We sell small household appliances, and customers with hard floors keep asking for a cheap robot. We need a hexagonal robot vacuum cleaner, with three lobes and three hollow sides, that works unattended in a flat.

1. Volume is 50,000 a year. Factory cost is at most €35, without charger and top cover.
2. The rigid body is at most 320 mm across and 80 mm high without the cover. It weighs at most 1.5 kg with battery.
3. It cleans hard floors only, with 800 Pa of suction, and clears a path at least 320 mm wide.
4. It drives at 0.18 m/s or more and crosses door strips 5 mm high.
5. It runs 90 minutes at a mean 14 W from our stock 11.1 V, 2.2 Ah pack: three cells in a triangle, 70 mm long, 37 mm wide, 35 mm high, 145 g.
6. It recharges within 8 hours from our stock 19 V, 0.6 A adapter, plug 5.5 x 2.1 mm.
7. It holds 0.3 litres of dirt (0.1 kg), and is emptied from above without tools.
8. It turns away from furniture touched by its front half, and stops at stairs, in daylight too.
9. Hair winds onto everything that turns on the floor. The owner must be able to clear it with no more than a screwdriver.
10. Radio interference stays within EN 55014-1.
11. Our loose top cover drops on from above. Its edge lies 124.5 mm from the centre on the lobes and 104.5 mm on the hollow sides. It leaves 4 mm free above its seat. Two front tabs, 11 mm wide, lie 44 mm either side of centre and 100 to 105 mm ahead of it. Two rear tongues, 2.5 mm thick, lie on a 121 mm radius, 19 to 27 degrees either side of the rear. All four reach 4 mm below the seat.

**Design reasoning**

**What the brief asks of a 1.35 kg robot**

I plan on 1.35 kg, or 13.2 N. With about two thirds on the driven wheels, the tyres carry 8.8 N and the caster 4.4 N. At a friction of 0.7 the tyres can pull 6.2 N. The hardest case is a 5 mm door strip. The cover fixes the outline, and I make one hollow side the front.

**Who gets which floor space**

Two side brushes turn at x = ±108, 37 mm ahead of centre, and reach out 73 mm. They sweep 2 x (108 + 73) = 362 mm and leave a lane of 2 x (108 - 73) = 70 mm. The suction mouth is 70 mm wide and stands behind that lane.

From front to rear come the main board above the caster, the battery, the bin and the fan. The deck is at 66 mm and the bin lid at 70.

| Choice | Taken | Alternative | Why it loses |
|---|---|---|---|
| Wheel position | 48 mm behind centre; contact 86 mm from the brush axis | On the centre line | Contact is only 40 mm from the brush axis, inside the sweep |
| Pickup | Suction and side brushes | Driven roller brush | Another geared drive, which a hard floor does not justify at €35 |
| Wheel gearing | Worm and one spur pair | Spur pairs only | At 3.3 to 1 each, four pairs are needed for 100 to 1, and they do not hold the robot |
| Steering | Random path, timed turns | Wheel encoders | Parts and leads that the cost aim rules out |
| Bump sensing | Slotted optical switches | Lever switches | Their trip points scatter too much for a 3.5 mm stroke |

**Getting 0.2 m/s and enough pull from a small motor**

Each wheel has a brushed 280 can motor. The worm drives 30 teeth, then 12 drive 40, which gives 100 to 1. At 72 rpm a 56 mm tyre makes 0.21 m/s. The motor's 0.0022 N m x 100 x 0.4 efficiency gives about 0.085 N m. That is 3 N at each tyre and 6 N together. The worm's lead angle is 4.8 degrees, so greased friction of 0.1 (5.7 degrees) holds the wheel and no brake is needed.

At the 0.18 N m current limit, the spur teeth carry 0.18 / 0.012 = 15 N. On a 4 mm face at module 0.6 that is about 25 MPa, against some 40 MPa at which moist PA6 yields; fatigue and wear need a life test.

**Five millimetres of door strip**

A 20 mm roller meeting a 5 mm step needs 4.4 N x tan 60° = 7.6 N, more than the tyres can pull. So two skids stand 3 mm off the floor beside it and leave it a step of 3 mm at most: 4.4 x tan 45.6° = 4.5 N. The tyres' own climb takes a friction of tan 34.8° = 0.69, nearly all of the 0.7, so their lugs have to bite.

The mouth stands 4.5 mm up behind a sloping apron. Each gear case swings on a pivot 48 mm behind its axle and lets the wheel drop 8 mm, so the tyres keep contact while the mouth rides over.

**Air that reaches the fan clean**

Air rises through the mouth and a flap into the bin, passes up through the filter, then goes down a crescent shaft to the fan. It leaves through 14 slots in the rear wall. The slots are open at the foot, so the chassis mould needs no slide for them.

The 60 mm impeller sits directly on its motor. At 12,000 rpm its rim runs at 37.7 m/s, and 1.2 x 37.7² = 1,700 Pa, so 800 Pa needs 47% of that. The motor's 0.004 N m gives 5 W at the shaft.

The bin's two gaskets are squeezed from 4.5 to 3.2 mm and push up with about 3.5 N (1,000 mm² x 3.5 kPa). Two spring catches, good for 12 N each, hold the bin down, and finger recesses let the owner pull it out.

**Brushes**

A flat 300 can motor drives through 62/10 x 65/10 = 40 to 1. It gives 0.018 N m, or 0.25 N at the bristle tips, and 1.2 N at its peak. The bristles' drag has to be measured. A felt washer keeps dust out of the bearing.

**Feeling furniture and stairs**

The bumper floats on two springs, so a knock on one side breaks only that side's light beam. Three infrared sensors look down at the front and under the front lobes. The front one is 33 mm ahead of the trailing roller, which leaves 0.16 s at 0.21 m/s. Just after backing off, the roller still leads and only 15 mm, or 0.07 s, are left, so the controller must drive slowly until it has swung round. Their light is pulsed and only the difference counts, so steady daylight cancels out; sun that blinds a detector reads as a drop and stops the robot.

**Materials and processes at 50,000 a year**

| Pieces | Material | Process and what it asks |
|---|---|---|
| Chassis, upper shell, bumper, covers, gear cases, wheel hubs | ABS | Injection moulded; 1.6 to 2 mm walls on most, drafted, mostly without slides |
| Bin tub, lid, filter frame | PP | Injection moulded; tub and lid have slides for their snaps |
| Worm, axle gear, brush pinion, output gear | Acetal | Moulded; each runs against PA6, as unlike plastics wear less |
| Worm wheel, middle gear, roller, brush case and lid | PA6 | Moulded |
| Axles, caster stem | C10C steel | Cold headed, zinc plated; axle also milled and tapped |
| Band; scraper | NBR | Moulded; cut from profile |
| Tyres | TPE | Moulded, stretched over keys |
| Filter, washers, gaskets | Felt, foam | Die cut |

Motors, bushes, pins, battery, switches, sensors and screws are bought.

**Leads that fit only their own kind of circuit**

Ten leads plug into one row on the main board. Brush, wheel and fan plugs differ in pitch (1.5, 2 and 2.5 mm), so none fits another kind of circuit. Those of the wheels, the fan and the switch panel pass round the ends of the bin well through forks. Switch and charging socket sit in a panel on the chassis, so the upper shell has no wires.

**Assembly and service**

Nozzle, caster, sensors and switch panel go into the chassis first. Wheel modules, brush drives, fan and board follow from above, then the bumper. The shell closes it with six screws from below. Battery, brushes and bin go in last. The battery has its own door, each brush one screw, and the roller's pin snaps out.

**Check against the brief**

| Target | Verdict |
|---|---|
| €35 | Not costed; quotes are needed before release. Brushed motors, no encoders, no brakes and few mould slides serve it |
| 320 x 80 mm, 1.5 kg | Met: about 289 mm at the widest, over the bumper's band; 70.3 mm high, 1.35 kg estimated |
| 800 Pa | To be tested |
| 320 mm path | Met: 362 mm |
| 0.18 m/s | Met at 11.1 V: 0.21 m/s. Missed below about 9.5 V (0.21 x 9.5 / 11.1 = 0.18), so the run must end above that or the gearing be faster |
| 5 mm strip | To be tested |
| 90 min at 14 W | Met: 2.2 Ah / 1.3 A = 1.7 h; the pack fits its bay of 72 x 38.6 x 36.8 mm |
| 8 h charge | Met: 2.2 / 0.45 A = 4.9 h, which leaves 3.1 h for the taper |
| 0.3 litres, emptied from above | Met: about 0.35 litres; the bin lifts out |
| Furniture, stairs | To be tested |
| Hair, screwdriver | Met for brushes, roller and wheels, but a wheel comes off only with the shell off and its module lifted out; open for the caster's stem |
| EN 55014-1 | To be tested; all motors have suppressors |
| Top cover | Met: 0.3 mm play at its edge, 1.7 mm above the lid |

The weakest point is the strip, under the tyres and under the mouth. At the mouth the tyres press with their springs alone, and I estimate 3.1 N of pull against 2.8 N of drag. If it sticks, deeper lugs or stiffer wheel springs are needed. Timed turns also drift with the floor and the battery. The caster's bearing has no seal, and a push-on clip under the main board holds its stem; a screw must replace the clip so that hair can be cleared there. There is no drop sensor at the rear, so the robot may back up only over floor it has just crossed.

design.py (build123d, millimetres) builds the pieces and their assembly, and ends with product, the parts list, where each made piece names the folder of its shop programs. Its other words: bodies: what moves as one, the first standing still; joins: how the copies of a body hold; joints: a tree, each at 0 in the pose drawn; after: joints that move first; stops: copies that meet at the end of a range; couples: gears, screws, belts and cables; followers: pushed along until they touch; rolls: how it runs on the floor; springs: their two ends; cables: drawn only; order: each copy with the way it comes from, and how far; show: about six seconds of the product at work; comes_out: pulls right out; along: threaded on before the wire is fixed; limbs: a latch, tab or flap that bends as part of its piece; yearly: how many are made in a year; spec: the ratings, loads, sizes and flows of such a product; turn: leaves its place by turning; drives: what moves each axis; tools: tool points with their payload. Part 1 of 3:

FILE: design.py
"""The front is -y, so the robot's left is +x."""

import math

from build123d import *


# An outline is a list of circles (x, y, radius), anticlockwise, joined by their tangents; a negative radius is a hollow.
# A section of the skin is a list of (distance outside the deck's edge, height); a point with a third entry lies on an arc.

WALL = 2
DRAFT = 1
RIB_DRAFT = 0.6
PILOT, SMALL_PILOT = 2.3, 1.75  # for 2.9 and 2.2 thread-forming screws
CLEAR, SMALL_CLEAR = 3.2, 2.4  # their through holes
BOSS, SMALL_BOSS = 6, 4.8  # their bosses
PIN, PIN_SEAT, PIN_BORE, PIN_L = 2, 1.96, 2.15, 14  # ISO 2338 pins and motor shafts: size, pressed, running; the short pins' length
SHAFT, SHAFT_SEAT, SHAFT_BORE = 4, 3.92, 4.2  # axles and caster stem: size, pressed on a knurl, running

# Skin
DECK = 66
LOBE_R, HOLLOW_R, HOLLOW_AT, CORNER_R = 123, 250, 103, 6
RIM_TOP, RIM_OUT, RIM_ROUND = 70, 5.2, 1.2
RIM_LEDGE, RIM_LEDGE_Z = 1.6, 68  # on which the top cover rests
SHOULDER_FOOT, SHOULDER_TOP, BULGE = 36, 66.5, 19
UNDERSIDE, FLOOR = 9.5, 12  # the chassis floor
SEAM, LAP = 24, 1.5  # between chassis and upper shell
SPLIT_Y = -2  # where the bumper ends
FRONT_WALL, FRONT_WALL_TOP = 14.8, 17  # the chassis behind the bumper, and its stop
GUIDES, REAR_TOWER = [(78, -86), (115, -9)], (52.5, 116)  # screw towers; the bumper lies on the first two
TOWER, TOWER_BORE, TOWER_FIN = 10.4, 6.4, (21, 1.3)
SKID_X, SKID_FOOT, SKID_FLAT, SKID_RAMP, SKID_THICK = 22.5, 3, (-97, -89), 17.5, 2.2  # they lift the caster onto a sill
FLOOR_RIB, FLOOR_RIBS = (1.4, 4.5), [  # thickness and height; the ends of those on one side
    (36.5, -33, 76, -33), (37, -68, 49.5, -80), (49.5, -80, *GUIDES[0]), (19, -94, 59, -96), (15, -102, 31, -108), (*GUIDES[0], 78, -107),
    (*GUIDES[1], 135.5, -9), (*GUIDES[1], 96, -9), (*GUIDES[1], 115, 20), (30, 37, 53.7, 37), (*REAR_TOWER, 57.5, 127.5)]
DECK_RIB, DECK_RIBS = (1.1, 2.8), [(0, -44, 112, -44), (0, -68, 98, -68), (24, -33, 24, -101), (86, -25, 86, -68), (30, 66, 30, 116), (30, 104, 58, 104)]

# Deck
LABEL, LABEL_Y = (76, 38, 0.2), -56
LAMP_Y, LAMP_DISH = -85, 10
NOTCH_X, NOTCH_Y, NOTCH, NOTCH_DEEP = 44, -105.5, (12, 12), 3  # the rim cuts them short
SLOT_R, SLOT_FROM, SLOT_TO, SLOT_W = 121, 19, 27.5, 3
PAD, PAD_HIGH = [(0, 78, 13.5), (17, 93, 3), (0, 76, 27), (-17, 93, 3)], 2.5
FINGERS = [[(61, 75, 8), (61, 68, 10.5)], [(62, -32, 8), (62, -26, 11.5)]]
FINGER_FLOOR, FINGER_DRAFT, WELL_LIP = 54, 10, 0.8
THUMB_Y, THUMB_DEEP = -31, 0.6  # shallow step in the lid's front notch
PANEL_ANGLE, PANEL_OUT, PANEL_Z = 37.5, 15.8, 34  # switch panel on the left side
PANEL_W, PANEL_FOOT, PANEL_TOP, PANEL_WALL, PANEL_LAP, PANEL_POST_TOP = 40, 16, 44, 1.8, 2.5, 38
ROCKER_AT, JACK_AT = -7, 9  # along the panel

# Bin; outlines are halves, from the front to the rear
LID_HALF = [(0, -60, -39), (29, -20, 10), (65, 3, 30), (53, 25, 41), (22, 60, 8), (0, 80, -20)]
TUB_HALF = [(0, -60, -43.5), (29, -19.5, 5.5), (69, -2, 20), (83, 1.5, 6.5), (75.5, 16.3, -7.8), (56, 30, -6), (42, 54, 8), (22, 60, 3.5), (0, 80, -24.5)]
CRESCENT_HALF = [(0, 75, 37.5), (31, 57, 2), (25.5, 57, 3), (0, 86, -35.5)]
PORT_HALF = [(0, 75, 36), (24, 53, 4), (0, 86, -36)]  # clean-air outlet
LID_TOP, LID_FOOT, LID_LINES = 70, 63.5, (22.5, 67)
BIN_WALL, LID_THICK, BIN_PLAY = 1.2, 1.5, 0.6
BARB, BARB_W, BARB_X, BARB_Z = 0.6, 4, 42, 65  # four barbs on the tub snap into windows in the lid's skirt
LID_FEET = [(LID_LINES[0], 18), (LID_LINES[0], 40), (LID_LINES[1], 18)]
CATCH_Y, CATCH_Z, CATCH_ROOT, CATCH_W, CATCH_BITE = 42, 41.5, 58, 8, 0.5  # spring fingers that hold the bin down on its gaskets
TRAY, TUB_FOOT, TUB_STEP, TUB_STEP_Y = 60.4, 15.2, 36.7, 28  # undersides of the tub's three levels
FRAME_THICK, FILTER_THICK, FRAME_BARS = 2, 1, (-67, -45, -22.5, 0, 22.5, 45, 67)
MOUTH, MOUTH_Y, MOUTH_FOOT = (70, 12, 4), 14, 4.5  # suction mouth
APRON, APRON_Y, APRON_TOP = (86, 35, 8), 11, UNDERSIDE - 1  # slopes down to the mouth, at 18 degrees in front
DUCT_TOP, FLAP_THICK, STRAP_X, STRAP_W, STRAP_FREE, STRAP_WELD = 30, 0.1, 22, 4, 3, 5
GASKET_W, GASKET_THICK = 3.4, 4.5
NOZZLE_SCREWS, NOZZLE_THICK, NOZZLE_SEAT = [(30, 37), (-30, 37)], 2.4, UNDERSIDE - 1.4
SCRAPER, SCRAPER_Y, SCRAPER_FOOT, SCRAPER_NECK = (88, 1.2), 27, 0.4, UNDERSIDE - 1
SCRAPER_BLADE, SCRAPER_TIP = 0.6, 0.5  # thin below the neck, so that it folds over a door strip

# Bumper; it floats, so that a knock on one side breaks only that side's light beam
PROUD, TRAVEL, YAW, YAW_AT = 2, 3.5, 1.2, 1.5  # how far it stands out at rest; its stroke; its swing each way, and the stroke that this takes
BUMPER_FOOT, BUMPER_TOP, BUMPER_HOLLOW, FLANGE = 13, 65, 61, 55.2
BUMPER_LIP, BUMPER_END, RIM_FOOT = 4.6, SPLIT_Y - 3, BUMPER_TOP + 0.4  # its top edge goes under the rim
BAND_Z, BAND_HIGH, BAND_THICK, BEAD_PITCH, BEAD_R, BEADS = 22.5, 3.6, 1, 5, 2.4, 71
BUMPER_SPRING, BUMPER_SPRING_X, BUMPER_SPRING_Y = (5.4, 0.35, 15), 62, -91  # outside, wire, fitted length; its fixed end
SPRING_TOWER, SPRING_TOWER_Y = (9.4, 12.6, 1.5), BUMPER_SPRING_Y - 4.6
FLANGE_IN, EAR_R, LOOP_W, LOOP_FLARE, LOOP_BLEND = 3, 11, 4, 8, 12  # its flange under the deck, with ears and loops round the towers
KEEL_X, KEEL_Y, KEEL_THICK, KEEL_PLAY, KEEL_FORK, KEEL_FORK_TOP = 30, -117.3, 1.4, 0.35, (1.6, 6, 0.5), 25  # two ribs that centre it
SWITCH_X, SWITCH_Y, SWITCH, SWITCH_GAP, SWITCH_BASE = 45, -107.8, (13, 6, 10.5), 5, 3  # slotted optical switch ITR9608
FLAG, FLAG_FOOT, TRIP = (1.2, 5, 0.3), 47, 1.3  # a flag covers the beam from 1.3 to 6.3 of stroke, and touches nothing

# Wheel modules; their pieces are drawn in (y, z), with the axle as their third axis
WHEEL_D, WHEEL_W, WHEEL_IN, RIM_D, LUGS, LUG_HIGH = 56, 14, 13, 47, 24, 1.5
TYRE_KEYS, TYRE_KEY = 6, (1, 7, 3)  # count; height, length and width
MODULE_X, AXLE, PIVOT, TRUNNION = 66, (48, WHEEL_D / 2), (96, 33), 5.4
CASE_HALF, CASE_WALL = 11, 1.6
WHEEL_MODULE, WORM_WHEEL_TEETH, WHEEL_PINION_TEETH, AXLE_GEAR_TEETH, MESH_ANGLE = 0.6, 30, 12, 40, 26
WORM_D, WORM_L, WORM_BORE, WORM_GAP, WORM_PLAY = 7.2, 13, 1.95, 2.3, 0.05  # pitch diameter, length, bore, from the motor's face, backlash
SHIFT, BACKLASH = 0.3, 0.05  # of the pinions; off each tooth
GEAR_FACE, GEAR_END = 4, 8.8
AXLE_FROM, AXLE_COLLAR, AXLE_FLAT_FROM, AXLE_TO, AXLE_FLAT, AXLE_TAPPED = -10.5, (-4.8, -3.6, 5.6), 16, 23.5, 0.5, 5.5
AXLE_D, BUSH_D, BUSH_L, BUSH_BOSS = 3.96, 8, 4, 11.2  # the axle runs in sintered bushes 4 x 8 x 4
IDLER_PIN_FROM, IDLER_PIN_L, AXLE_GRIP_FROM = -7.4, 18, 1.5
CASE_LUGS, LUG_R, LUG_INNER, LUG_OUTER = [(30.5, 26), (63.5, 12.8), (102.8, 39.2)], 2.8, 3, 7
WHEEL_SPRING, WHEEL_SPRING_Y, SPRING_SEAT, PEG, PEG_TIP, PEG_HIGH = (9, 0.55), 46, 43, 7.8, 3.2, 7
MODULE_WALL, MODULE_WALL_TOP = (53.7, 35, 53.7, 86), 36  # its ends
WHEEL_WELL_X, WHEEL_WELL_Y, WHEEL_WELL_TOP, WHEEL_WELL_THICK = (75.5, 96), 16.3, 57.5, 1.3  # walls that keep the leads off the tyre, 2.7 before it and 2 beside it
STOP_RIB_Y = (33, 51, 58)  # the shell's rib that stands on the gear case, close to the wheel
SADDLE_TOP, BRIDGE_Y, BRIDGE_SCREWS, BRIDGE_THICK, BRIDGE_RIM = 37.5, 87, 14.5, 2.5, (1.5, 3.5)
WHEEL_MOTOR = dict(d=24.2, flats=18.3, body=30.8, cap=6, tabs=3.5, shaft=2, shaft_l=10, boss=8, boss_h=2)  # 280 can

# Side brushes; their drives are drawn with the line of gear centres along x
BRUSH, BRUSH_R, TUFTS, TUFT_ANGLES = (108, -37), 73, 8, {1: 18, -1: 164}
BRUSH_RECESS_R, BRUSH_ROOF, BRUSH_SEAT = 19.5, 14, 16.5  # the hub turns in a recess under its drive
HUB_TOP, HUB_FOOT, HUB_EDGE, HUB_R, TUFT_Z, TUFT_D, TUFT_SET, TUFT_SLOPE = 13.1, 6.5, 7.2, 15, 9.1, 2.5, 6, 15
HEX, HEX_FOOT, HUB_SEAT, JOURNAL = 5.5, 10.1, 8.6, 8
BRUSH_ANGLE, BRUSH_EARS = 37, [(22, 21.5), (22, -21.5)]
BRUSH_MODULE, BRUSH_PINION_TEETH, MIDDLE_TEETH, OUTPUT_TEETH = 0.5, 10, 62, 65
OUTPUT_FACE, MIDDLE_FACE, PINION_TIP = 3.3, 2.5, 5.9  # the motor's pinion passes through the lid
OUTPUT_Z, MIDDLE_Z, BRUSH_EAR_Z, BRUSH_LID_Z, BRUSH_LID_THICK = 19.7, 23.7, 25.5, 28.5, 1.7
BRUSH_MOTOR = dict(d=24.4, body=12.3, cap=2.5, tabs=2.5, shaft=2, shaft_l=8, boss=6, boss_h=1.2, screws=8.5, thread=2)  # 300 can

# Fan
FAN_Y, SCROLL_TOP, SCROLL_WALL, HOOD_TOP = 80, 23, 1.8, 33.5
VOLUTE = [(0, 79, 33.5), (3, 79, 36.5), (3, 82, 39.5), (32.5, 140, 10), (-16, 143, 7), (-16, 120, 7)]  # the rear wall ends it
TONGUE_ANGLE = 70
EXHAUST_X, EXHAUST_PITCH, EXHAUST_SLOTS, EXHAUST_W, EXHAUST_R, EXHAUST_TOP = -19, 4.4, 14, 2.9, 138.6, 22  # upright slots in the rear wall
HOOD_HALF = [(0, 75, 41), (27, 55, 8), (0, FAN_Y, 25.5)]
HOOD_SCREWS, COVER_SCREW = [(47, 62), (-47, 62)], (0, 128)
IMPELLER_Z, IMPELLER_R, EYE_R, SHROUD_Z, SHROUD_THICK, BLADES, BLADE_FROM, BLADE_ANGLES = 13, 30, 21, 21, 1.2, 9, 19, (20, 23)
FAN_MOTOR = dict(d=27.7, body=32.6, cap=5.5, tabs=3.5, shaft=2.3, shaft_l=12, boss=10, boss_h=2, screws=8, thread=2.5)  # 365 can

# Caster
CASTER_Y, TRAIL, ROLLER_D, ROLLER_W = -89.4, 9, 20, 10
FORK_Z, FORK_D, PIN_THROAT, PIN_JAW = 21, 28.4, 1.8, 1.2  # the roller's pin snaps out of the fork, to be cleared of hair
PIN_STOP, PIN_FLOAT = (1.8, 2, 0.3), 0.3  # a rib that stops each end of that pin, and the play there
CASTER_PLAY, CASTER_SLOPE, CASTER_WALL, CASTER_ROOF, CASTER_BOSS_TOP = 0.7, 25, 1.8, 26.5, 38  # its domed well
STEM_HEAD, STEM_NECK, STEM_SHOULDER, STEM_TOP = (6.5, 1.2), 2.5, 36.5, 39.8  # the small shoulder bears the load

# Electrics
BATTERY_Y, BATTERY_Z, BATTERY_L, CELL_R = -49, 13.6, 70, 9.3  # three sleeved 18650 cells
DOOR_SCREW, DOOR_EAR, DOOR_RIB = (42, 11), (15, 12), (1.4, 5.5)  # the screws stand diagonally
PLUG_POCKET, PLUG_POCKET_AT, BATTERY_BOARD_Z = (20, 12.4), (-45, -40), 27  # for the pack's plug, behind the door
BATTERY_BOARD, BATTERY_BOARD_SCREW, BATTERY_PADS_Y = (24, 11), 9, 3.9
BOARD, BOARD_CORNER, BOARD_Y, BOARD_Z, BOARD_THICK = (108, 38), 3, -94, 41, 1.6
BOARD_HOLES = [(49.5, 14), (-49.5, 14), (31, -14), (-31, -14)]
ZH = dict(pitch=1.5, ends=3, deep=3.5, high=4.5, mated=5.6, key=3, lip=0.8)  # JST ZH, so that brush and wheel leads can't be swapped
PH = dict(pitch=2, ends=3.9, deep=4.5, high=6, mated=8, key=5, lip=1.2)  # JST PH, for wheel motors and sensors
XH = dict(pitch=2.5, ends=4.9, deep=5.75, high=7, mated=9.8, key=5, lip=1.2)  # JST XH, so that each power lead fits its own socket only
CONNECTORS = {"Two-way": (PH, 2), "Three-way": (PH, 3), "Supply": (XH, 3), "Panel": (XH, 4), "Fan": (XH, 2), "Brush": (ZH, 2)}  # series and ways
SOCKET_Y, SOCKETS = 15.3, {  # one row along the board's rear edge: connector and x
    "panel": ("Panel", 15.5), "left wheel": ("Two-way", 26), "left brush": ("Brush", 33), "left drop": ("Three-way", 41), "front drop": ("Three-way", 4),
    "battery": ("Supply", -9), "fan": ("Fan", -18.75), "right wheel": ("Two-way", -26.5), "right brush": ("Brush", -33), "right drop": ("Three-way", -41)}
SENSOR_BOARD, SENSOR_CORNER, SENSOR_Z, SENSOR_SCREW, SENSOR = (30, 9.4), 2, 18, 12, (10.2, 5.8, 7)  # TCRT5000
SENSOR_HOLES = [(0, 1.9, 2.5), (0, -1.9, 2.5), (4.65, -2.45, 1)]  # x, y and diameter, for its two clips and the peg at its detector's end
SENSOR_PADS_X, PAD_PITCH = 7.3, 2.5
SENSORS = {"left drop": (96, -85, 48), "right drop": (-96, -85, 132), "front drop": (0, -113.5, 0)}  # x, y, turn
CLIP_AT, CLIP_TOP = (100, 4), 51  # forks that hold the harness: beside the bin
LEAD_SLOT, LEAD_SLOT_AT, LEAD_SLOT_FOOT, BRIDGE_FORK_TOP = 3.2, (63.5, 25.3), 46, 50  # before the wheel module, and on its bridge
FAN_LEAD_BEND = (-22.5, -77, 58)  # over its tall plug and under the deck's rib

SIDES = (1, -1)
UP, DOWN = (Align.CENTER, Align.CENTER, Align.MIN), (Align.CENTER, Align.CENTER, Align.MAX)


def sin(angle):
    return math.sin(math.radians(angle))


def cos(angle):
    return math.cos(math.radians(angle))


def tan(angle):
    return math.tan(math.radians(angle))


def both_sides(half):
    """A symmetric outline from its +x half."""
    return half + [(-x, y, r) for x, y, r in reversed(half) if x]


def pairs(points):
    return [(side * x, y) for x, y in points for side in SIDES]


def oblong(length, width, r, x=0, y=0):
    if 2 * r >= min(length, width):
        dx, dy = max(length - width, 0) / 2, max(width - length, 0) / 2
        return [(x - dx, y - dy, r), (x + dx, y + dy, r)]
    return [(x + i * (length / 2 - r), y + j * (width / 2 - r), r) for i, j in ((1, -1), (1, 1), (-1, 1), (-1, -1))]


def bow(x, y, r, start, end, thick):
    """The outline of a curved rib with round ends."""
    tip = [(x + r * cos(a), y + r * sin(a), thick / 2) for a in (start, end)]
    return [tip[0], (x, y, r + thick / 2), tip[1], (x, y, thick / 2 - r)]


def ribs(ends, thick):
    """The outlines of straight ribs, on both sides."""
    return [[(side * x0, y0, thick / 2), (side * x1, y1, thick / 2)] for x0, y0, x1, y1 in ends for side in SIDES]


def blend(first, second, r, side):
    """The circle of radius r that touches two others."""
    (x0, y0, r0), (x1, y1, r1) = first, second
    p, q, d = abs(r0 - r), abs(r1 - r), math.hypot(x1 - x0, y1 - y0)
    along = (p * p - q * q + d * d) / (2 * d)
    across = side * math.sqrt(p * p - along * along)
    return x0 + (along * (x1 - x0) - across * (y1 - y0)) / d, y0 + (along * (y1 - y0) + across * (x1 - x0)) / d, r


def arc_angles(outline):
    """For each circle: where the outline's normal points as it arrives, and how far it turns there."""
    normals = []
    for (x0, y0, r0), (x1, y1, r1) in zip(outline, outline[1:] + outline[:1]):
        lean = (r0 - r1) / math.hypot(x1 - x0, y1 - y0)
        normals.append(math.degrees(math.atan2(y1 - y0, x1 - x0) - math.acos(round(lean) if abs(abs(lean) - 1) < 1e-9 else lean)))
    return [(a, (b - a) % 360 if r > 0 else -((a - b) % 360)) for (_, _, r), a, b in zip(outline, normals[-1:] + normals, normals)]


def plan(outline, grow=0, z=0):
    """The outline as a face at height z, grown outward."""
    arcs = [[Vector(x + (r + grow) * cos(a + turn * k), y + (r + grow) * sin(a + turn * k), z) for k in (0, 0.5, 1)]
            for (x, y, r), (a, turn) in zip(outline, arc_angles(outline))]
    edges = []
    for arc, following in zip(arcs, arcs[1:] + arcs[:1]):
        edges.append(Edge.make_three_point_arc(*arc))
        if (arc[2] - following[0]).length > 1e-6:
            edges.append(Edge.make_line(arc[2], following[0]))
    return Face(Wire(edges))


def drafted(outline, start, end, grow=0, draft=DRAFT):
    """The outline extruded from height start to end, narrowing by the draft as it goes."""
    faces = plan(outline, grow, start), plan(outline, grow - abs(end - start) * tan(draft), end)
    return Solid.make_loft([face.outer_wire() for face in faces], ruled=True)


class Block(BasePartObject):
    """A drafted extrusion of an outline."""

    def __init__(self, outline, start, end, grow=0, draft=DRAFT, mode=Mode.ADD):
        super().__init__(drafted(outline, start, end, grow, draft), mode=mode)


class Round(BasePartObject):
    """A post or hole of diameter d at height start, narrowing by the draft toward end."""

    def __init__(self, d, start, end, draft=0, mode=Mode.ADD):
        base, high = Plane((0, 0, start), z_dir=(0, 0, end - start)), abs(end - start)
        super().__init__(Solid.make_cone(d / 2, d / 2 - high * tan(draft), high, base) if draft else Solid.make_cylinder(d / 2, high, base), mode=mode)


def skin(section):
    """The section revolved about each arc of the deck's edge; an open one is closed by flat faces."""
    faces = []
    for (x, y, r), (a, turn) in zip(BODY, arc_angles(BODY)):
        points = [Vector(x + (r + p[0]) * cos(a), y + (r + p[0]) * sin(a), p[1]) for p in section]
        ends = [k for k, p in enumerate(section) if len(p) == 2]
        for i, j in zip(ends, ends[1:]):
            edge = Edge.make_line(points[i], points[j]) if j == i + 1 else Edge.make_three_point_arc(*points[i:j + 1])
            faces.append(Face.revolve(edge, abs(turn), Axis((x, y, 0), (0, 0, turn))))
    if section[0] != section[-1]:
        faces += [plan(BODY, *section[0]), plan(BODY, *section[-1])]
    return Solid(Shell(faces)).fix()


def flank(z, depth=0):
    """The point of the side wall at height z, at a depth under its surface."""
    if z <= SHOULDER_FOOT:
        return BULGE - depth + (SHOULDER_FOOT - z) * tan(1.2), z
    return BULGE - SHOULDER_R + math.sqrt((SHOULDER_R - depth) ** 2 - (z - SHOULDER_FOOT) ** 2), z


def side_wall(foot, top, depth=0):
    return [flank(foot, depth), flank(SHOULDER_FOOT, depth), (*flank((SHOULDER_FOOT + top) / 2, depth), "arc"), flank(top, depth)]


def tray_section(out, top, r, depth=0):
    """Floor edge, round corner and wall of the chassis."""
    x, z, r = out - (top - UNDERSIDE - r) * tan(DRAFT) - r, UNDERSIDE + r, r - depth
    return [(x, z - r), (x + r * sin(45), z - r * cos(45), "arc"), (x + r, z), (out - depth, top)]


def behind(y, lean=0):
    """All that lies behind a cross plane, which leans back as it rises."""
    return Pos(0, y, SEAM) * Rot(-lean, 0, 0) * Solid.make_box(400, 200, 200, Plane((-200, 0, -100)))


def teeth(module, count, shift=0, outside=None, round_root=False):
    """An involute gear's face, 20 degrees, with one tooth on +x; an outside diameter shortens the teeth."""
    pitch = module * count / 2
    base, root, tip = pitch * cos(20), pitch + module * (shift - 1.25), outside / 2 if outside else pitch + module * (shift + 1)

    def point(r, side, k):
        roll = math.acos(min(base / r, 1))
        half = (math.pi / 2 + 2 * shift * tan(20) - BACKLASH / module) / count + tan(20) - math.radians(20) - math.tan(roll) + roll
        return Vector(r, 0).rotate(Axis.Z, 360 * k / count + side * math.degrees(half))

    radii, edges = [max(base, root), (max(base, root) + tip) / 2, tip], []
    for k in range(count):
        edges += [Edge.make_three_point_arc(*(point(r, side, k) for r in radii)) for side in SIDES]
        edges.append(Edge.make_line(point(tip, -1, k), point(tip, 1, k)))
        if round_root:
            edges.append(Edge.make_three_point_arc(point(radii[0], 1, k), Vector(root - 0.05, 0).rotate(Axis.Z, 360 * (k + 0.5) / count), point(radii[0], -1, k + 1)))
        else:
            edges.append(Edge.make_line(point(root, 1, k), point(root, -1, k + 1)))
            edges += [Edge.make_line(point(root, side, k), point(base, side, k)) for side in SIDES if base > root]
    return Face(Wire(edges))


def meshed(angle, count, other_count, toward):
    """The turn of a gear that meshes with one turned by angle, and lies in direction toward from it."""
    return toward + 180 + 180 / other_count - (angle - toward) * count / other_count


SHOULDER_R = ((SHOULDER_TOP - SHOULDER_FOOT) ** 2 + (BULGE - RIM_OUT) ** 2) / (2 * (BULGE - RIM_OUT))
LOBE = (0, 0, LOBE_R)
HOLLOWS = [((HOLLOW_AT + HOLLOW_R) * cos(a), (HOLLOW_AT + HOLLOW_R) * sin(a), -HOLLOW_R) for a in (30, 150, 270)]
BODY = [c for hollow in HOLLOWS for c in (blend(LOBE, hollow, CORNER_R, -1), hollow, blend(LOBE, hollow, CORNER_R, 1), LOBE)]
LID, TUB, CRESCENT, PORT, HOOD = map(both_sides, (LID_HALF, TUB_HALF, CRESCENT_HALF, PORT_HALF, HOOD_HALF))
INLET = oblong(*MOUTH, 0, MOUTH_Y)
TOWERS = pairs([*GUIDES, REAR_TOWER])
PANEL_PLANE = Plane(Vector(*HOLLOWS[0][:2], PANEL_Z) - Vector(HOLLOW_R - PANEL_OUT, 0).rotate(Axis.Z, PANEL_ANGLE),
                    x_dir=(-sin(PANEL_ANGLE), cos(PANEL_ANGLE), 0), z_dir=(cos(PANEL_ANGLE), sin(PANEL_ANGLE), 0))
PANEL_PLACE = Location((PANEL_PLANE.origin.X, PANEL_PLANE.origin.Y, 0), PANEL_ANGLE + 90)
FRONT_AHEAD = flank(FRONT_WALL_TOP, WALL)[0] - FRONT_WALL + PROUD - TRAVEL  # the front wall meets the bumper at the end of its stroke
LEDGE = TRAY + BIN_WALL
FILTER_Z = LEDGE + FRAME_THICK
TUB_TOP = LID_TOP - LID_THICK
TUB_RIM = -BIN_WALL - 0.1  # outside of the tub's rim, from the lid's outline
CATCH_X = TUB_HALF[6][0] + TUB_HALF[6][2] - (LEDGE - CATCH_Z) * tan(DRAFT)  # the tub's flank
STRAP_ROOT = -MOUTH[1] / 2 - BIN_WALL - STRAP_FREE
SPRING_Z = FLANGE + WALL / 2
WHEEL_CENTRES = WHEEL_MODULE * (WHEEL_PINION_TEETH + AXLE_GEAR_TEETH) / 2
IDLER = (AXLE[0] + WHEEL_CENTRES * cos(MESH_ANGLE), AXLE[1] + WHEEL_CENTRES * sin(MESH_ANGLE))
WORM_Z = IDLER[1] - (WHEEL_MODULE * WORM_WHEEL_TEETH + WORM_D) / 2
WORM_LEAD = math.pi * WHEEL_MODULE
WORM_SLOPE = WHEEL_MODULE / WORM_D  # tangent of its lead angle, and of the wheel's helix
WORM_OUT, WORM_ROOT = WORM_D + 2 * WHEEL_MODULE, WORM_D - 2.5 * WHEEL_MODULE
WORM_CHAMFER = (WORM_OUT - WORM_ROOT) / 2 + 0.15
WORM_GROOVE = WORM_LEAD / 2 + WORM_PLAY - (WORM_D - WORM_ROOT) * tan(20)  # its width at the root
MOTOR_Y = IDLER[0] + 10.5
MOTOR_END = MOTOR_Y + WHEEL_MOTOR["body"] + 0.25
MOTOR_ROOM = WHEEL_MOTOR["d"] / 2 + 0.15
GEAR_ROOM = [(*AXLE, 13), (MOTOR_Y - 2.8, WORM_Z - 7, -2.1), (MOTOR_Y + 0.45, WORM_Z - MOTOR_ROOM + 0.6, 0.6),
             (MOTOR_END - 0.6, WORM_Z - MOTOR_ROOM + 0.6, 0.6), (MOTOR_END - 0.6, WORM_Z + MOTOR_ROOM - 0.6, 0.6),
             (MOTOR_Y + 1.8, WORM_Z + MOTOR_ROOM + 2.1, -2.1), (*IDLER, 10.1), (WHEEL_SPRING_Y + 5, SPRING_SEAT + 3, -3 - CASE_WALL),
             (WHEEL_SPRING_Y - 5, SPRING_SEAT - 4, 4 - CASE_WALL)]
BUSH_FACES = (AXLE_COLLAR[0] - 0.2, AXLE_FLAT_FROM - 0.2)
HUB_WEB, AXLE_GEAR_TOP = AXLE_TO - 0.3, GEAR_END - 0.2
AXLE_TAP_DRILLED, CLIP_Z = AXLE_TAPPED + 1.2, CASTER_BOSS_TOP + 0.2
TYRE_MIDDLE = WHEEL_IN + (WHEEL_W + 1) / 2
STOP_ARM = Vector(*PIVOT) - Vector(*CASE_LUGS[0])
DROP = math.degrees(math.asin((PIVOT[1] - FLOOR - LUG_R) / STOP_ARM.length) - math.atan2(STOP_ARM.Y, STOP_ARM.X))  # until the front lug meets the floor
MIDDLE_X = BRUSH_MODULE * (BRUSH_PINION_TEETH + OUTPUT_TEETH) / 2
PINION_X = MIDDLE_X + BRUSH_MODULE * (BRUSH_PINION_TEETH + MIDDLE_TEETH) / 2
BRUSH_ROOM = [(0, 0, 17.2), (MIDDLE_X, 0, 16.6), (PINION_X, 0, 12.5), (MIDDLE_X, 0, 16.6)]
BRUSH_PLACES = {side: Location((side * BRUSH[0], BRUSH[1], 0), 270 - side * (90 - BRUSH_ANGLE)) for side in SIDES}
SENSOR_PLACES = {name: Location((x, y, 0), turn) for name, (x, y, turn) in SENSORS.items()}
BRIDGE_BOSSES = pairs([(MODULE_X + k * BRIDGE_SCREWS, BRIDGE_Y) for k in SIDES])
BOARD_BOSSES = [(x, BOARD_Y + y) for x, y in BOARD_HOLES]
COVER_TOP = SCROLL_TOP + WALL
BRIDGE_TOP = SADDLE_TOP + BRIDGE_THICK
FAN_SEAT = COVER_TOP + 0.4
BATTERY_TOP = BATTERY_Z + CELL_R * (2 + math.sqrt(3))
BAY = (BATTERY_L + 2, 4 * CELL_R + 1.4)
DOOR_TOP = UNDERSIDE + WALL
DOOR_SCREWS = [(side * DOOR_SCREW[0], BATTERY_Y + side * DOOR_SCREW[1]) for side in SIDES]
DOOR_EARS = [oblong(*DOOR_EAR, 3, side * (DOOR_SCREW[0] - 2), y) for side, (_, y) in zip(SIDES, DOOR_SCREWS)]
POCKET = oblong(*PLUG_POCKET, 1, *PLUG_POCKET_AT)
POCKET_ROOF = BATTERY_BOARD_Z - 0.5 - WALL
BATTERY_BOARD_PLACE = Location((*PLUG_POCKET_AT, 0), 90)


# Body

def battery_bay(grow):
    """The room for the three-cornered pack, with a wall of thickness grow."""
    top, ridge = BATTERY_TOP + grow, (CELL_R + grow) * tan(30) + 0.6
    gable = [(0, BATTERY_Y + side * (ridge + (top - z) * tan(30)), z) for side, z in ((1, 0), (1, top), (-1, top), (-1, 0))]
    roof = Pos(-BAY[0], 0, 0) * Solid.extrude(Face(Wire.make_polygon(gable)), (2 * BAY[0], 0, 0))
    return roof & drafted(oblong(*BAY, 1, 0, BATTERY_Y), FLOOR - 1 if grow else UNDERSIDE, top + 1, grow, RIB_DRAFT)


def chassis_room(depth):
    """The inside of the chassis tray, at a depth under its outer surface."""
    rear = skin(tray_section(flank(SEAM)[0] + 6 * tan(DRAFT), SEAM + 6, 6, depth)) & behind(SPLIT_Y + depth * 0.8)
    return Pos(0, -FRONT_AHEAD) * skin(tray_section(FRONT_WALL + 13 * tan(DRAFT), FRONT_WALL_TOP + 13, 4, depth)) + rear


def caster_well(grow):
    """The room that the roller sweeps, grown outward."""
    r, top = ROLLER_D / 2 + CASTER_PLAY + grow, CASTER_ROOF + grow
    with BuildPart() as dome:
        with BuildSketch(Plane.XZ):
            with BuildLine():
                arc = CenterArc((TRAIL, ROLLER_D / 2), r, 0, CASTER_SLOPE)
                end = arc @ 1
                Polyline(end, (end.X - (top - end.Y) * tan(CASTER_SLOPE), top), (0, top), (0, UNDERSIDE), (TRAIL + r, UNDERSIDE), arc @ 0)
            make_face()
        revolve(axis=Axis.Z)
    return Pos(0, CASTER_Y) * dome.part


def brush_recesses(grow):
    """The rooms for the brushes' hubs, grown outward."""
    top = BRUSH_ROOF + grow
    return [place * Solid.make_cone(BRUSH_RECESS_R + 1.6 * grow, BRUSH_RECESS_R + 1.6 * grow - (top - UNDERSIDE) * tan(30), top - UNDERSIDE, Plane.XY.offset(UNDERSIDE))
            for place in BRUSH_PLACES.values()]


def exhaust_slots():
    """Open downward on the outside only, so that they mould without a slide."""
    places = [EXHAUST_X + k * EXHAUST_PITCH for k in range(EXHAUST_SLOTS)]
    return [drafted(oblong(EXHAUST_W, 8, 0.4, x, math.sqrt(EXHAUST_R ** 2 - x ** 2) + 4), UNDERSIDE, EXHAUST_TOP) for x in places]


def skids():
    front, rear = SKID_FLAT
    keel = [(front - SKID_RAMP, UNDERSIDE + 0.5, 0.5), (front, SKID_FOOT + 8, 8), (rear, SKID_FOOT + 8, 8), (rear + SKID_RAMP, UNDERSIDE + 0.5, 0.5)]
    side_view = Plane.YZ * drafted(keel, -2 * SKID_X, 2 * SKID_X, draft=0)
    return [side_view & drafted(oblong(SKID_THICK, 60, 1, side * SKID_X, front), FLOOR, 0) for side in SIDES]


def make_chassis():
    seam, thick = flank(SEAM)[0], FLOOR - UNDERSIDE
    x, y, r = VOLUTE[0]
    tongue = (x + (r + SCROLL_WALL / 2) * cos(TONGUE_ANGLE), y + (r + SCROLL_WALL / 2) * sin(TONGUE_ANGLE), -SCROLL_WALL / 2)
    saddles = pairs([(MODULE_X + k * (CASE_HALF + 1.6), 0) for k in SIDES])
    (inner, outer), (slot_x, slot_y) = WHEEL_WELL_X, LEAD_SLOT_AT
    wheel_well = [(inner, 31, inner, WHEEL_WELL_Y), (inner, WHEEL_WELL_Y, outer, WHEEL_WELL_Y), (outer, WHEEL_WELL_Y, outer, 57), (slot_x - 3.5, slot_y, inner, slot_y)]
    panel_posts = [PANEL_PLACE * Pos(k * (PANEL_W / 2 + 0.2), PANEL_WALL / 2) for k in SIDES]
    brush_bosses = [place * Pos(*ear) for place in BRUSH_PLACES.values() for ear in BRUSH_EARS]
    sensor_bosses = [place * Pos(k * SENSOR_SCREW, 0) for place in SENSOR_PLACES.values() for k in SIDES]
    battery_bosses = [BATTERY_BOARD_PLACE * Pos(k * BATTERY_BOARD_SCREW, 0) for k in SIDES]
    into_wall = chassis_room(thick / 2)
    with BuildPart() as chassis:
        # tray, set back behind the bumper, on two skids
        add(skin([*tray_section(seam, SEAM, 6), (seam - 1.15, SEAM), (seam - 1.2, SEAM + LAP)]) & behind(SPLIT_Y))
        add(Pos(0, -FRONT_AHEAD) * skin(tray_section(FRONT_WALL, FRONT_WALL_TOP, 4)))
        add(chassis_room(thick), mode=Mode.SUBTRACT)
        add(skids())
        add([drafted(rib, FLOOR + FLOOR_RIB[1], FLOOR - 1, draft=-RIB_DRAFT) for rib in ribs(FLOOR_RIBS, FLOOR_RIB[0])])
        # walls round the wheels, with a slot for the leads
        add([drafted(wall, MODULE_WALL_TOP, FLOOR - 1, draft=-RIB_DRAFT) for wall in ribs([MODULE_WALL], 1.5)])
        add([drafted(wall, WHEEL_WELL_TOP, FLOOR - 1, draft=-RIB_DRAFT) for wall in ribs(wheel_well, WHEEL_WELL_THICK)])
        with Locations(*pairs([LEAD_SLOT_AT])):
            Block(oblong(LEAD_SLOT, 5, 0.5), LEAD_SLOT_FOOT, WHEEL_WELL_TOP, draft=-2, mode=Mode.SUBTRACT)
        # fan scroll, which leads to the slots in the rear wall
        scroll = drafted([*VOLUTE, blend(VOLUTE[-1], VOLUTE[0], -4, -1)], FLOOR, SCROLL_TOP, SCROLL_WALL)
        add((scroll - drafted([*VOLUTE, (x, y, -r - SCROLL_WALL), tongue], FLOOR, SCROLL_TOP, draft=-DRAFT)) & into_wall)
        add(exhaust_slots(), mode=Mode.SUBTRACT)
        # caster well, and battery bay with the plug's pocket and the seats for its door
        add(caster_well(CASTER_WALL))
        add(battery_bay(WALL))
        Block(POCKET, FLOOR, POCKET_ROOF + WALL, WALL)
        for ear in DOOR_EARS:
            Block(ear, FLOOR, DOOR_TOP + WALL, WALL)
        with Locations(*DOOR_SCREWS):
            Round(BOSS, DOOR_TOP + 10.5, FLOOR, -DRAFT)
            Round(PILOT, DOOR_TOP, DOOR_TOP + 8.5, RIB_DRAFT, mode=Mode.SUBTRACT)
        add([caster_well(0), battery_bay(0)], mode=Mode.SUBTRACT)
        Block(POCKET, UNDERSIDE, POCKET_ROOF, mode=Mode.SUBTRACT)
        with Locations(BATTERY_BOARD_PLACE):
            Block(oblong(9, 8.4, 0.5, 0, 1.2), POCKET_ROOF, POCKET_ROOF + WALL, draft=0, mode=Mode.SUBTRACT)  # for its socket and solder joints
        for ear in DOOR_EARS:
            Block(ear, UNDERSIDE, DOOR_TOP, 0.25, mode=Mode.SUBTRACT)
        # the caster's bearing
        with Locations((0, CASTER_Y)):
            Round(8, CASTER_BOSS_TOP, CASTER_ROOF + CASTER_WALL, -DRAFT)
            Round(SHAFT_BORE, CASTER_ROOF, STEM_SHOULDER, mode=Mode.SUBTRACT)
            Round(SHAFT_BORE + 0.6, CASTER_ROOF, CASTER_ROOF + 0.4, 45, mode=Mode.SUBTRACT)
            Round(STEM_NECK + 0.2, STEM_SHOULDER, CASTER_BOSS_TOP, mode=Mode.SUBTRACT)
        # raised seats for the brush drives, hollow for the hubs
        add([seat & into_wall for seat in brush_recesses(BRUSH_SEAT - BRUSH_ROOF)])
        add(brush_recesses(0), mode=Mode.SUBTRACT)
        # hollow towers for the shell's screws, with fins under the bumper's rear ears
        with Locations(*pairs(GUIDES[1:])):
            Block(oblong(*TOWER_FIN, TOWER_FIN[1] / 2), FLANGE, FLOOR, draft=-RIB_DRAFT)
        with Locations(*TOWERS):
            Round(TOWER, FLANGE, FLOOR, -RIB_DRAFT)
            Round(TOWER_BORE, FLANGE - 1 - WALL, UNDERSIDE, -RIB_DRAFT, mode=Mode.SUBTRACT)
            Round(BOSS + 0.8, FLANGE, FLANGE - 1, 30, mode=Mode.SUBTRACT)
            Round(CLEAR, FLANGE, FLANGE - 1 - WALL, mode=Mode.SUBTRACT)
        # towers for the bumper's springs, whose backs are its forward stop, and forks for its ribs
        bed = SPRING_Z - BUMPER_SPRING[0] / 2 - 0.1
        with Locations(*pairs([(BUMPER_SPRING_X, SPRING_TOWER_Y)])):
            Block(oblong(*SPRING_TOWER), SPRING_Z + 3, FLOOR, draft=-RIB_DRAFT)
            Block(oblong(5.8, 9, 0.6), bed - WALL, UNDERSIDE, draft=-RIB_DRAFT, mode=Mode.SUBTRACT)
            Block(oblong(BUMPER_SPRING[0] + 0.4, 14, 0.3, 0, -2.4), bed, SPRING_Z + 3, draft=-RIB_DRAFT, mode=Mode.SUBTRACT)
            Block(oblong(BUMPER_SPRING[0] + 0.4, 14, 0.3, 0, -2.4), SPRING_Z + 1.4, SPRING_Z + 3, draft=-30, mode=Mode.SUBTRACT)  # leads the spring in
        with Locations(*pairs([(KEEL_X + k * (KEEL_THICK + KEEL_FORK[0]) / 2 + k * KEEL_PLAY, KEEL_Y) for k in SIDES])):
            Block(oblong(*KEEL_FORK), KEEL_FORK_TOP, FLOOR, draft=-RIB_DRAFT)
            Block(oblong(*KEEL_FORK), KEEL_FORK_TOP, KEEL_FORK_TOP + 1, draft=24)
        # grooved posts for the switch panel
        add([(place * drafted(oblong(3.6, 3, 0.5, 0, -2.6), SEAM, FLOOR, draft=-RIB_DRAFT)) & into_wall for place in panel_posts])
        with Locations(*panel_posts):
            Block(oblong(3.6, PANEL_WALL + 2.8, 0.5), PANEL_POST_TOP, FLOOR, draft=-RIB_DRAFT)
        with Locations(PANEL_PLACE * Pos(0, PANEL_WALL / 2)):
            Block(oblong(PANEL_W + 0.3, PANEL_WALL + 0.1, 0.1), PANEL_FOOT, PANEL_POST_TOP, draft=-RIB_DRAFT, mode=Mode.SUBTRACT)
        # saddles for the wheel modules, and forks for the harness
        with Locations(*saddles):
            Block(oblong(2, 15, 1, 0, PIVOT[0] - 1.5), SADDLE_TOP, FLOOR, draft=-RIB_DRAFT)
        with Locations(*pairs([CLIP_AT])):
            Block(oblong(14, 1.4, 0.7), CLIP_TOP, FLOOR, draft=-RIB_DRAFT)
            Block(oblong(8, 6, 1), CLIP_TOP - 11, CLIP_TOP, draft=-3, mode=Mode.SUBTRACT)
        with Locations(*[Plane.YZ.offset(side * MODULE_X) for side in SIDES]):
            Block([(*PIVOT, TRUNNION / 2 + 0.1), (PIVOT[0], PIVOT[1] + 6, TRUNNION / 2 + 0.4)], -CASE_HALF - 4, CASE_HALF + 4, draft=0, mode=Mode.SUBTRACT)
        # screw bosses; the tall ones are cored from below, and the front sensor's are tied to the wall
        for places, top in ((BRIDGE_BOSSES, SADDLE_TOP), (BOARD_BOSSES, BOARD_Z)):
            with Locations(*places):
                Round(BOSS, top, FLOOR, -RIB_DRAFT)
                Round(PILOT, top, top - 9, RIB_DRAFT, mode=Mode.SUBTRACT)
                Round(3.2, UNDERSIDE, top - 11, RIB_DRAFT, mode=Mode.SUBTRACT)
        with Locations(*sensor_bosses[-2:]):
            Block(oblong(SMALL_BOSS - 1, 3, 0.5, 0, -2.5), FRONT_WALL_TOP, FLOOR, draft=-DRAFT)
        for places, top, d, pilot in (([*HOOD_SCREWS, COVER_SCREW], SCROLL_TOP, BOSS, PILOT), (brush_bosses, BRUSH_EAR_Z, BOSS, PILOT),
                                      (sensor_bosses, SENSOR_Z, SMALL_BOSS, SMALL_PILOT), (battery_bosses, BATTERY_BOARD_Z, SMALL_BOSS, SMALL_PILOT)):
            with Locations(*places):
                Round(d, top, FLOOR, -DRAFT)
                Round(pilot, top, max(FLOOR - 0.5, top - 5 * pilot), RIB_DRAFT, mode=Mode.SUBTRACT)
        with Locations(*NOZZLE_SCREWS):
            Round(BOSS, UNDERSIDE + 11, FLOOR, -DRAFT)
            Round(PILOT, UNDERSIDE, UNDERSIDE + 9, RIB_DRAFT, mode=Mode.SUBTRACT)
        # openings for wheels, nozzle, brush bearings and drop sensors
        for side in SIDES:
            Block(oblong(2 * CASE_HALF + 0.6, 76, 0.5, side * MODULE_X, 72.5), UNDERSIDE, FLOOR + 3, draft=-DRAFT, mode=Mode.SUBTRACT)
            Block(oblong(WHEEL_W + 3.6, WHEEL_D + 4.6, 2.5, side * (inner + outer) / 2, AXLE[0]), UNDERSIDE, FLOOR + 5, draft=-DRAFT, mode=Mode.SUBTRACT)
        Block(INLET, UNDERSIDE, FLOOR, 1.5, 0, mode=Mode.SUBTRACT)
        with Locations(*BRUSH_PLACES.values()):
            Round(JOURNAL + 3.6, BRUSH_ROOF, BRUSH_SEAT, mode=Mode.SUBTRACT)
        with Locations(*SENSOR_PLACES.values()):
            Block(oblong(SENSOR[0] + 0.8, SENSOR[1] + 0.8, 0.5), UNDERSIDE, SENSOR_Z, draft=-RIB_DRAFT, mode=Mode.SUBTRACT)
    return chassis.part


def tub_body(grow):
    """The tub under its tray, stepped over the fan, grown outward."""
    step = drafted(oblong(220, 100, 5, 0, TUB_STEP_Y + 50), TUB_STEP - grow, 0, -grow, -DRAFT)
    return drafted(TUB, TRAY + BIN_WALL, TUB_FOOT - grow, grow) - step


def well(grow):
    """The bin's well in the deck, with its finger recesses, grown outward."""
    top = DECK - min(grow, 1)
    fingers = [drafted([(side * x, y, r) for x, y, r in finger], top, FINGER_FLOOR - grow, grow, FINGER_DRAFT) for finger in FINGERS for side in SIDES]
    return drafted(LID, top, TRAY - grow, BIN_PLAY + grow) + tub_body(BIN_PLAY + grow) + fingers


def catch_ramps(profile, width):
    """A barb on each flank of the tub, from its section about the point where the ramps meet."""
    faces = [Face(Wire.make_polygon([(side * (CATCH_X + x), CATCH_Y - width / 2, CATCH_Z + z) for x, z in profile])) for side in SIDES]
    return [Solid.extrude(face, (0, width, 0)) for face in faces]

def catch_windows():
    """The slots and openings that free a spring finger in each side of the well."""
    foot = TUB_STEP - 4
    slots = [drafted(oblong(6, 2.2, 0.6, side * (CATCH_X + 3.2), CATCH_Y + k * (CATCH_W / 2 + 1)), foot, CATCH_ROOT) for side in SIDES for k in SIDES]
    return slots + [drafted(oblong(7, CATCH_W + 2, 0.6, side * (CATCH_X + 3.3), CATCH_Y), foot, CATCH_Z - 0.32) for side in SIDES]


def bumper_zone():
    """What the upper shell leaves free for the bumper."""
    rim = drafted(BODY, SHOULDER_TOP + 10, -20, RIM_OUT - 10 * tan(DRAFT) + 0.1, -DRAFT)
    return Solid.make_box(400, 200, 96, Plane((-200, -190, -20))) - behind(SPLIT_Y, DRAFT) - rim


def panel_notch():
    """Open at the foot, so that the shell comes down over switch and socket."""
    return PANEL_PLACE * drafted(oblong(PANEL_W - 2 * PANEL_LAP, 10, 1, 0, -2), SEAM - 1, PANEL_TOP - PANEL_LAP, draft=3)


def make_upper_shell():
    seam, under, groove = flank(SEAM)[0], DECK - WALL, RIM_LEDGE_Z - 1.7
    crest = RIM_OUT - 0.25 - RIM_ROUND
    rim = [(0, DECK), (0.2, RIM_LEDGE_Z), (0.2 + RIM_LEDGE, RIM_LEDGE_Z), (0.4 + RIM_LEDGE, RIM_TOP), (crest, RIM_TOP),
           (crest + RIM_ROUND * sin(45), RIM_TOP - RIM_ROUND * (1 - cos(45)), "arc"), (crest + RIM_ROUND, RIM_TOP - RIM_ROUND)]
    section = [*rim, *side_wall(SEAM, SHOULDER_TOP)[::-1], (seam - 1, SEAM), (seam - 1.05, SEAM + LAP + 0.2),
               *side_wall(SEAM + LAP + 0.2, under - 1, WALL), (RIM_OUT - 1.7, under - 1), (RIM_OUT - 1.8, groove), (1.7, groove), (1.6, under)]
    inside = skin([(-4, SEAM + LAP + 0.2), *side_wall(SEAM + LAP + 0.2, under, 1), (-4, under)])
    with BuildPart() as shell:
        # deck, rim and shoulder; in front it stops at the rim
        add(skin(section))
        add(bumper_zone(), mode=Mode.SUBTRACT)
        add(drafted(BODY, FLANGE, RIM_FOOT, RIM_OUT + 2, 0) - drafted(BODY, FLANGE, RIM_FOOT, RIM_OUT / 2, 0) - behind(SPLIT_Y, DRAFT), mode=Mode.SUBTRACT)
        add([drafted(rib, under - DECK_RIB[1], under + 0.5, draft=-RIB_DRAFT) for rib in ribs(DECK_RIBS, DECK_RIB[0])])
        # bin well with its rounded lip
        add(well(WALL))
        add(well(0), mode=Mode.SUBTRACT)
        fillet(shell.faces().filter_by_position(Axis.Z, DECK - 0.01, DECK + 0.01).sort_by(SortBy.AREA)[-1].inner_wires()[0].edges(), WELL_LIP)
        # shield pad, hollow over the fan motor
        with BuildPart(mode=Mode.PRIVATE) as pad:
            Block(PAD, DECK - WELL_LIP, DECK + PAD_HIGH, WELL_LIP * tan(12), 12)
            fillet(pad.edges().group_by(Axis.Z)[-1], 1.2)
        add(pad.part - drafted(LID, LID_TOP, TRAY, BIN_PLAY + (LID_TOP - DECK) * tan(DRAFT)))
        Block(PAD, under, under + PAD_HIGH, -1.9, 12, mode=Mode.SUBTRACT)
        # the well's two air openings, flared to pass over the gaskets
        for outline, foot, top in ((INLET, FLOOR, TUB_FOOT), (PORT, HOOD_TOP, TUB_STEP)):
            Block(outline, foot, top, GASKET_W + 0.6, 0, mode=Mode.SUBTRACT)
            Block(outline, foot, top - BIN_PLAY - WALL / 2, GASKET_W + 1.4, 30, mode=Mode.SUBTRACT)
        Block(oblong(54, 14, 1, 0, THUMB_Y + 7), DECK, DECK - THUMB_DEEP, draft=20, mode=Mode.SUBTRACT)
        # the bin's catches: 25 degrees in, 55 out; sprung with 4 N, each holds 12 N
        add(catch_ramps([(0.9, -0.46), (0.03, 0.15), (0.03, 0.9), (0.9, 2.8)], CATCH_W - 1))
        add(catch_windows(), mode=Mode.SUBTRACT)
        # notches and slots for the top cover
        for x, y in pairs([(NOTCH_X, NOTCH_Y)]):
            notch, floor = oblong(*NOTCH, 0.5, x, y), DECK - NOTCH_DEEP
            add(drafted(notch, under, floor - 1.6, 1.5) & drafted(BODY, under, floor - 1.6, 1.6))
            add(drafted(notch, DECK, floor) & drafted(BODY, DECK, floor), mode=Mode.SUBTRACT)
        for start in (90 - SLOT_TO, 90 + SLOT_FROM):
            Block(bow(0, 0, SLOT_R, start, start + SLOT_TO - SLOT_FROM, SLOT_W), under, DECK, draft=0, mode=Mode.SUBTRACT)
        # dish round the lamp, with a lead-in below
        with Locations((0, LAMP_Y)):
            Round(LAMP_DISH + 2, under, under - 2.5, 35)
            Round(LAMP_DISH, DECK, DECK - 3, 38, mode=Mode.SUBTRACT)
            Round(5.4, DECK, under - 2.5, mode=Mode.SUBTRACT)
            Round(6.6, under - 2.5, under - 1.7, 45, mode=Mode.SUBTRACT)
        # chamfered screw bosses, and ribs that keep the bumper down
        with Locations(*TOWERS):
            Round(BOSS, FLANGE - 0.4, under - 0.5, -RIB_DRAFT)
            Round(BOSS, FLANGE - 0.4, FLANGE - 1, 35)
        for x, y in pairs([REAR_TOWER]):
            angle = math.degrees(math.atan2(y, x))
            Block(bow(0, 0, LOBE_R + RIM_OUT / 2, angle - 1.2, angle + 1.2, RIM_OUT - 1.8), under - 0.6, groove + 0.5, draft=-DRAFT)
        with Locations(*pairs(GUIDES)):
            Round(BOSS + 0.2, under - 0.5, under)
            Block(oblong(TOWER_FIN[0] - 3, 1.1, 0.55), FLANGE + WALL + 0.3, under, draft=-RIB_DRAFT)
        with Locations(*TOWERS):
            Round(PILOT, FLANGE - 1, under - 1.5, RIB_DRAFT, mode=Mode.SUBTRACT)
        # cones that find the wheel springs, and ribs that carry the body on the gear cases
        with Locations(*pairs([(MODULE_X, WHEEL_SPRING_Y)])):
            Round(PEG, TRAY - WALL, TRAY - WALL - 5, 25)
            Round(PEG - 3, TRAY, TRAY - WALL - 2, 25, mode=Mode.SUBTRACT)
        for end, foot in zip(STOP_RIB_Y[1:], (SPRING_SEAT - 0.1, SPRING_SEAT + 4.5)):
            add([drafted(rib, foot, TRAY - WALL / 2, (foot - SPRING_SEAT) * tan(RIB_DRAFT), -RIB_DRAFT)
                 for rib in ribs([(WHEEL_WELL_X[0], STOP_RIB_Y[0], WHEEL_WELL_X[0], end - 1)], WHEEL_WELL_THICK + 0.3)])
        # notch for the switch panel, and ribs that keep it down
        add([(PANEL_PLACE * drafted(oblong(1.1, 7, 0.4, k * PANEL_W / 3, 0), PANEL_TOP + 0.2, under, draft=-RIB_DRAFT)) & inside for k in SIDES])
        add(panel_notch(), mode=Mode.SUBTRACT)
    return shell.part


def make_switch_panel():
    with BuildPart() as panel:
        with BuildSketch(Plane.XY.offset(-PANEL_WALL)):
            with Locations((0, (PANEL_FOOT + PANEL_TOP) / 2 - PANEL_Z)):
                RectangleRounded(PANEL_W, PANEL_TOP - PANEL_FOOT, 1)
            with Locations((ROCKER_AT, 0)):
                Rectangle(13.7, 8.5, mode=Mode.SUBTRACT)  # rocker switch, cut-out 13.5 x 8.5
            with Locations((JACK_AT, 0)):
                Circle(4.1, mode=Mode.SUBTRACT)  # charging socket, M8
        extrude(amount=PANEL_WALL)
    return panel.part


def bumper_windows():
    """Room for stroke and swing round the shell's bosses and the spring towers; the rear pair ends the swing."""
    windows = []
    for (x, y), play in zip(GUIDES, (2 * KEEL_PLAY + 0.4, 0.1)):
        wide = BOSS + play + 2 * (y - KEEL_Y - YAW_AT) * tan(YAW)
        long = BOSS + TRAVEL + 0.6 + 2 * x * tan(YAW)
        windows += [oblong(wide, long, BOSS / 2, side * x, y + PROUD - TRAVEL / 2) for side in SIDES]
    seat, back = BUMPER_SPRING_Y - BUMPER_SPRING[2], SPRING_TOWER_Y + SPRING_TOWER[1] / 2 + 0.05
    return windows + [oblong(SPRING_TOWER[0] + 2.2, back - seat, 1, side * BUMPER_SPRING_X, (back + seat) / 2 + PROUD) for side in SIDES]


def make_bumper():
    """Drawn flush with the upper shell."""
    lip, windows = BUMPER_LIP, bumper_windows()
    section = [*side_wall(BUMPER_FOOT, BUMPER_TOP), (lip, BUMPER_TOP), (lip - 0.2, FLANGE + WALL), (-FLANGE_IN, FLANGE + WALL), (-FLANGE_IN, FLANGE), (lip + 1.4, FLANGE),
               (lip + 1.55, BUMPER_HOLLOW), *side_wall(BUMPER_FOOT, BUMPER_HOLLOW, WALL)[::-1], flank(BUMPER_FOOT)]
    seat = BUMPER_SPRING_Y - BUMPER_SPRING[2] + PROUD
    with BuildPart() as bumper:
        add(skin(section))
        add(behind(BUMPER_END, -DRAFT), mode=Mode.SUBTRACT)
        # ears on the screw towers, loops round the spring towers, and pegs for the springs
        with BuildSketch(Plane.XY.offset(FLANGE)):
            for x, y in pairs(GUIDES):
                add(plan([(x, y, EAR_R), (x * 1.08, y * 1.08 - 6, EAR_R)]))
            for (right, y, r), *back, (left, _, _) in windows[-2:]:
                add(plan([(right + LOOP_FLARE, y - LOOP_FLARE, r), *back, (left - LOOP_FLARE, y - LOOP_FLARE, r)], LOOP_W))
            add(plan(BODY, lip - 1), mode=Mode.INTERSECT)
        extrude(amount=WALL)
        roots = [(side * (BUMPER_SPRING_X - 2 * LOOP_FLARE), seat, SPRING_Z) for side in SIDES]
        fillet([bumper.edges().filter_by(Axis.Z).sort_by_distance(root)[0] for root in roots], LOOP_BLEND)
        for window in windows:
            Block(window, FLANGE, FLANGE + WALL, draft=0, mode=Mode.SUBTRACT)
        with Locations(*pairs([(BUMPER_SPRING_X, seat + 2.5)])):
            Block(oblong(3.8, 9, 1.5), FLANGE, FLANGE + WALL, draft=0)
        # ribs that run in the chassis' forks, and flags for the switches
        within = skin([(-1, BUMPER_FOOT), *side_wall(BUMPER_FOOT, BUMPER_HOLLOW, 1), (-1, BUMPER_HOLLOW)])
        for side in SIDES:
            rib = oblong(KEEL_THICK, 12, 0.3, side * KEEL_X, KEEL_Y + PROUD - 6)
            add(drafted(rib, FRONT_WALL_TOP + 1, BUMPER_HOLLOW, draft=-RIB_DRAFT) & within)
        with Locations(*pairs([(SWITCH_X, SWITCH_Y + PROUD - TRIP - FLAG[1] / 2 - 0.1)])):
            Block(oblong(*FLAG), FLAG_FOOT, FLANGE, draft=-RIB_DRAFT)
    return bumper.part


def make_band():
    """A strip with a row of round beads."""
    wall = flank(BAND_Z)[0]
    path = plan(BODY, wall + 0.2, BAND_Z).outer_wire()
    middle = path.param_at_point((0, -HOLLOW_AT - wall - 0.2, BAND_Z)) * path.length
    beads = [path.position_at((middle + (k - (BEADS - 1) / 2) * BEAD_PITCH) / path.length % 1) for k in range(BEADS)]
    with BuildPart() as band:
        Block(BODY, BAND_Z - BAND_HIGH / 2, BAND_Z + BAND_HIGH / 2, wall + BAND_THICK, 0)
        add(behind(beads[0].Y), mode=Mode.SUBTRACT)
        with Locations(*[Plane(at, x_dir=(0, 0, 1), z_dir=path.tangent_at(at)) * Rot(90, 0, 0) for at in beads]):
            Sphere(BEAD_R)
        Block(BODY, BAND_Z - 2 * BEAD_R, BAND_Z + 2 * BEAD_R, wall, 0, mode=Mode.SUBTRACT)
    return band.part


def make_label():
    with BuildPart() as label:
        with BuildSketch():
            RectangleRounded(*LABEL[:2], 1.5)
        extrude(amount=LABEL[2])
    return label.part


def make_battery_door():
    with BuildPart() as door:
        with BuildSketch(Plane.XY.offset(UNDERSIDE)):
            add([plan(outline, -0.25) for outline in (oblong(*BAY, 1, 0, BATTERY_Y), POCKET)])
            add([plan(ear) for ear in DOOR_EARS])
            with Locations(*DOOR_SCREWS):
                Circle(CLEAR / 2, mode=Mode.SUBTRACT)
        extrude(amount=WALL)
        for side in SIDES:
            Block(oblong(BAY[0] - 4, DOOR_RIB[0], 0.5, 0, BATTERY_Y + side * (BAY[1] / 2 - 1.1)), DOOR_TOP, DOOR_TOP + DOOR_RIB[1])
    return door.part


def make_battery_pad():
    with BuildPart() as pad:
        with BuildSketch():
            RectangleRounded(BATTERY_L - 14, 3 * CELL_R, 2)
        extrude(amount=3)
    return pad.part


# Air path

def make_nozzle():
    plate, apron, mouth_front = UNDERSIDE - NOZZLE_THICK, oblong(*APRON, 0, APRON_Y), MOUTH_Y - MOUTH[1] / 2
    with BuildPart() as nozzle:
        with BuildSketch(Plane.XY.offset(plate)):
            add(plan(both_sides([(MOUTH[0] / 2 - 4, MOUTH_Y, 7), (SCRAPER[0] / 2, SCRAPER_Y, 6), (*NOZZLE_SCREWS[0], 5)])))
            with Locations(*NOZZLE_SCREWS):
                Circle(CLEAR / 2, mode=Mode.SUBTRACT)
        extrude(amount=NOZZLE_THICK)
        # apron, which slides over a sill, cored out from above
        loft([plan(INLET, 2, MOUTH_FOOT), plan(apron, 0, APRON_TOP)], ruled=True)
        Block(apron, APRON_TOP, UNDERSIDE, draft=0)
        with BuildSketch(Plane.YZ):
            Polygon((mouth_front - 9, UNDERSIDE), (mouth_front - 3.2, UNDERSIDE - 2.2), (mouth_front - 3, UNDERSIDE), align=None)
        extrude(amount=MOUTH[0] / 2 - 2, both=True, mode=Mode.SUBTRACT)
        Block(INLET, UNDERSIDE, FLOOR, 1.35, 2)  # neck, which locates it in the chassis
        Block(INLET, MOUTH_FOOT, FLOOR, 0.7, 5, mode=Mode.SUBTRACT)
        Block(oblong(*SCRAPER, 0.3, 0, SCRAPER_Y), MOUTH_FOOT, UNDERSIDE, 0.15, 0, mode=Mode.SUBTRACT)
        Block(oblong(*SCRAPER, 0.3, 0, SCRAPER_Y), SCRAPER_NECK, UNDERSIDE, 2, 0, mode=Mode.SUBTRACT)
        with Locations(*NOZZLE_SCREWS):
            Round(BOSS + 0.4, plate, NOZZLE_SEAT, 10, mode=Mode.SUBTRACT)
    return nozzle.part


def scraper_profile():
    """A blade under a head that the chassis squeezes."""
    neck, top = SCRAPER[1] / 2, UNDERSIDE + 0.2
    half = [(SCRAPER_TIP / 2, SCRAPER_FOOT), (SCRAPER_BLADE / 2, SCRAPER_NECK - neck), (neck, SCRAPER_NECK), (neck + 1.5, SCRAPER_NECK), (neck + 1.5, top)]
    return half + [(-y, z) for y, z in reversed(half)]


def make_scraper():
    with BuildPart() as scraper:
        with BuildSketch(Plane.YZ):
            Polygon(*scraper_profile(), align=None)
        extrude(amount=SCRAPER[0] / 2, both=True)
    return scraper.part
